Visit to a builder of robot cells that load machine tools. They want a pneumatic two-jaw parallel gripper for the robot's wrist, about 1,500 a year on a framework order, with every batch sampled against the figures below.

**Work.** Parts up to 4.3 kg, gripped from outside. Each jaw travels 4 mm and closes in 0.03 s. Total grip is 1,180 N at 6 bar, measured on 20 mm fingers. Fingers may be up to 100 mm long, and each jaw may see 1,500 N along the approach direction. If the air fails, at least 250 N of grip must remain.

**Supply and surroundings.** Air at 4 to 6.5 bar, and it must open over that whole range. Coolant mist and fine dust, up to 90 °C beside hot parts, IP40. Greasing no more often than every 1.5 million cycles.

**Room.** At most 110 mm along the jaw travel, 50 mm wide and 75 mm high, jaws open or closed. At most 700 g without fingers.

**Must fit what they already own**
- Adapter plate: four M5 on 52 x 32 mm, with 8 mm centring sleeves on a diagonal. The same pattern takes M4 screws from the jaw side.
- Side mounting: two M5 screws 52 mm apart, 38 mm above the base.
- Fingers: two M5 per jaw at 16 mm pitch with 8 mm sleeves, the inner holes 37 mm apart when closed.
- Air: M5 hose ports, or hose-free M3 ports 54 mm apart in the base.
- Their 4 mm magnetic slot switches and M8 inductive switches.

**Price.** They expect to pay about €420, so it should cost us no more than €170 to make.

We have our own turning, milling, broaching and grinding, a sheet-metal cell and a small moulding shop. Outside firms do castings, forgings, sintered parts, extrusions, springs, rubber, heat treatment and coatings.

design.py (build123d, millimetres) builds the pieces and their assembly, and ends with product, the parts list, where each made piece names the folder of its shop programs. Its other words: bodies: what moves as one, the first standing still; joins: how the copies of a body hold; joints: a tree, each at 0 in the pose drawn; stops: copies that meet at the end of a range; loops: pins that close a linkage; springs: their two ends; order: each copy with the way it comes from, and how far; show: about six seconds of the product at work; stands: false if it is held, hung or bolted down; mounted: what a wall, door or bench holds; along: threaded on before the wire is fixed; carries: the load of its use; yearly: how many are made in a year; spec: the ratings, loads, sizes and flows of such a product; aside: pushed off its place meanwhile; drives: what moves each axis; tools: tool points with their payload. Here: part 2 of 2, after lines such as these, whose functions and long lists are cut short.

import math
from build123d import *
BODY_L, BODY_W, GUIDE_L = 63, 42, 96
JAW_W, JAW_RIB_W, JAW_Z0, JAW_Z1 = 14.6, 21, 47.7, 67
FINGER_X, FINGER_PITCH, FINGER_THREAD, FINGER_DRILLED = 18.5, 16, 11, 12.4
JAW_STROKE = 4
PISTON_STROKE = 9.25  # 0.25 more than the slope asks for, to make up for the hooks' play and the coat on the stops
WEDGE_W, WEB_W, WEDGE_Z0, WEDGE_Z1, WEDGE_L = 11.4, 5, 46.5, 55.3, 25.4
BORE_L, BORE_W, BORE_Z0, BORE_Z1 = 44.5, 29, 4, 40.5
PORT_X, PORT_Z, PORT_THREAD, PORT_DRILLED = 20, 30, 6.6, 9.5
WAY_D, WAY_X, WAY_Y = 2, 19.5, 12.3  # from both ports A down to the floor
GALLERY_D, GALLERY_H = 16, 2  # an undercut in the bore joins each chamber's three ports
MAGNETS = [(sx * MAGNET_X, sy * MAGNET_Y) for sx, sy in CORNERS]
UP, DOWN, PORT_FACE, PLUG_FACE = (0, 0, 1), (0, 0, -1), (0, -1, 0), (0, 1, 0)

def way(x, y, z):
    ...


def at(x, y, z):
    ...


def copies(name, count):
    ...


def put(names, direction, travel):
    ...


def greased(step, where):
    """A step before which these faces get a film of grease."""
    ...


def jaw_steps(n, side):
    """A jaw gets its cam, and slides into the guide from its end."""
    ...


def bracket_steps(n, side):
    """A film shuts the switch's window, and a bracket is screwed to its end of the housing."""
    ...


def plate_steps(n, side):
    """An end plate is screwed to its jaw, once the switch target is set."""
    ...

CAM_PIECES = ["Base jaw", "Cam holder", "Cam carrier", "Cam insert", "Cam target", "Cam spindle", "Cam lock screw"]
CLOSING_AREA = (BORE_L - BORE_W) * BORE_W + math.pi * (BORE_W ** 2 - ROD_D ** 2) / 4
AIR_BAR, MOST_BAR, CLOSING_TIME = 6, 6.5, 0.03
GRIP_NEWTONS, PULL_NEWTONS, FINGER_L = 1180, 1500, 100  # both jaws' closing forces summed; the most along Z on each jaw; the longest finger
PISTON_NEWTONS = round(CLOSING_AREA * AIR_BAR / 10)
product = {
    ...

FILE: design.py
    # The only supply is air at 4 to 6.5 bar: port A lifts the piston and opens, port B and the spring close.
    # It holds no electrics; switches for the slots and brackets are accessories with their own 24 V cables.
    "drives": [{"joint": "piston", "by": ["Spring housing-1", "Piston-1"], "rated": PISTON_NEWTONS, "peak": round(CLOSING_AREA * MOST_BAR / 10), "speed": round(PISTON_STROKE / CLOSING_TIME)}],
    "tools": [{"on": "Base jaw-1", "at": at(FINGER_X + FINGER_PITCH / 2, 0, JAW_Z1), "payload_kg": 4.3}],
    "order": [
        {"put": ["Housing-1"]},
        put(copies("Port plug", 3), PLUG_FACE, 10),
        put("Port plug-4", PORT_FACE, 10),
        greased(put("Rod seal-1", UP, 30), "ring and rod bore"),
        *jaw_steps(1, 1),
        *jaw_steps(2, -1),
        {**greased(put("Wedge hook-1", UP, 45), "grooves and rod"), "aside": {f"{name}-{n}": way(side * WEDGE_L / 2, 0, 0) for name in CAM_PIECES for n, side in ((1, 1), (2, -1))}},
        # From here the gripper lies base up
        greased(put("Gasket-1", DOWN, 10), "its groove"),
        put(copies("Centring sleeve", 2), DOWN, 10),
        greased(put("Closing spring-1", DOWN, 45), "both ends"),
        # All four magnets go in with the north pole up, so that their fields add in the sensor slots
        {"group": "piston", "steps": [{"put": ["Piston-1"]}, put(copies("Magnet", len(MAGNETS)), UP, 15),
                                      greased(put("Rod seal-2", UP, 10), "ring"), greased(put("Piston seal-1", DOWN, 10), "ring and groove")]},
        put("@piston", DOWN, 30),
        put("Piston screw-1", DOWN, 50),
        {"group": "base", "steps": [{"put": ["Spring housing-1"]}, put(copies("Direct port plug", 2), DOWN, 6), greased(put("Passage seal-1", UP, 10), "its seat, where it sticks")]},
        greased(put("@base", DOWN, 30), "bore and lead-in"),
        put(copies("Base screw", 4), DOWN, 35),
        put("Top cover-1", UP, 10),
        put(copies("Cover screw", 4), UP, 10),
        *bracket_steps(1, 1),
        *bracket_steps(2, -1),
        *plate_steps(1, 1),
        *plate_steps(2, -1),
        put("Slot stop-1", DOWN, 30),
        put("Stop screw-1", PORT_FACE, 6),
        put("Label-1", PORT_FACE, 5),
    ],
    "show": [{"move": {"piston": place}, "seconds": seconds} for place, seconds in
             ((PISTON_STROKE, 1.2), (PISTON_STROKE, 0.5), (0, 1), (0, 0.5), (PISTON_STROKE, 0.6), (0, 0.5), (PISTON_STROKE, 0.6), (0, 0.5), (0, 0.6))],
    "stands": False,  # in use its base is bolted to a robot's adapter plate
    "mounted": ["Spring housing-1"],
    "carries": [{"on": [name], "newtons": PULL_NEWTONS, "way": way(*UP)} for name in copies("Base jaw", 2)],
    "spec": {
        "size": [BODY_W, JAW_Z1, GUIDE_L],
        "grams": 630,
        "ip": 40,
        "mates": [["Spring housing-1", "M5"], ["Spring housing-1", "M3"], ["Housing-1", "M5"], ["Base jaw-1", "M5"], ["Base jaw-2", "M5"]],
        "work": [{"drive": "piston", "by": "fluid", "out": f"jaw {n}", "travel": JAW_STROKE, "newtons": GRIP_NEWTONS, "rated": PISTON_NEWTONS} for n in (1, 2)],
        # The grip falls as fingers grow longer; the full grip is taken at the longest
        "loads": [{"in": name, "bar": MOST_BAR} for name in ("Housing-1", "Spring housing-1")]
        + [{"on": f"Base jaw-{n}", "newtons": GRIP_NEWTONS / 2, "way": way(side, 0, 0), "at": at(side * FINGER_X, 0, JAW_Z1 + FINGER_L)} for n, side in ((1, 1), (2, -1))],
        "flows": [{"of": "air", "bar": AIR_BAR, "in": at(side * PORT_X, 2 - BODY_W / 2, PORT_Z), "out": at(side * (BORE_L / 2 + GALLERY_H), 0, z), "bore": WAY_D}
                  for side, z in ((1, BORE_Z0 + GALLERY_H / 2), (-1, PORT_Z))],
    },
}
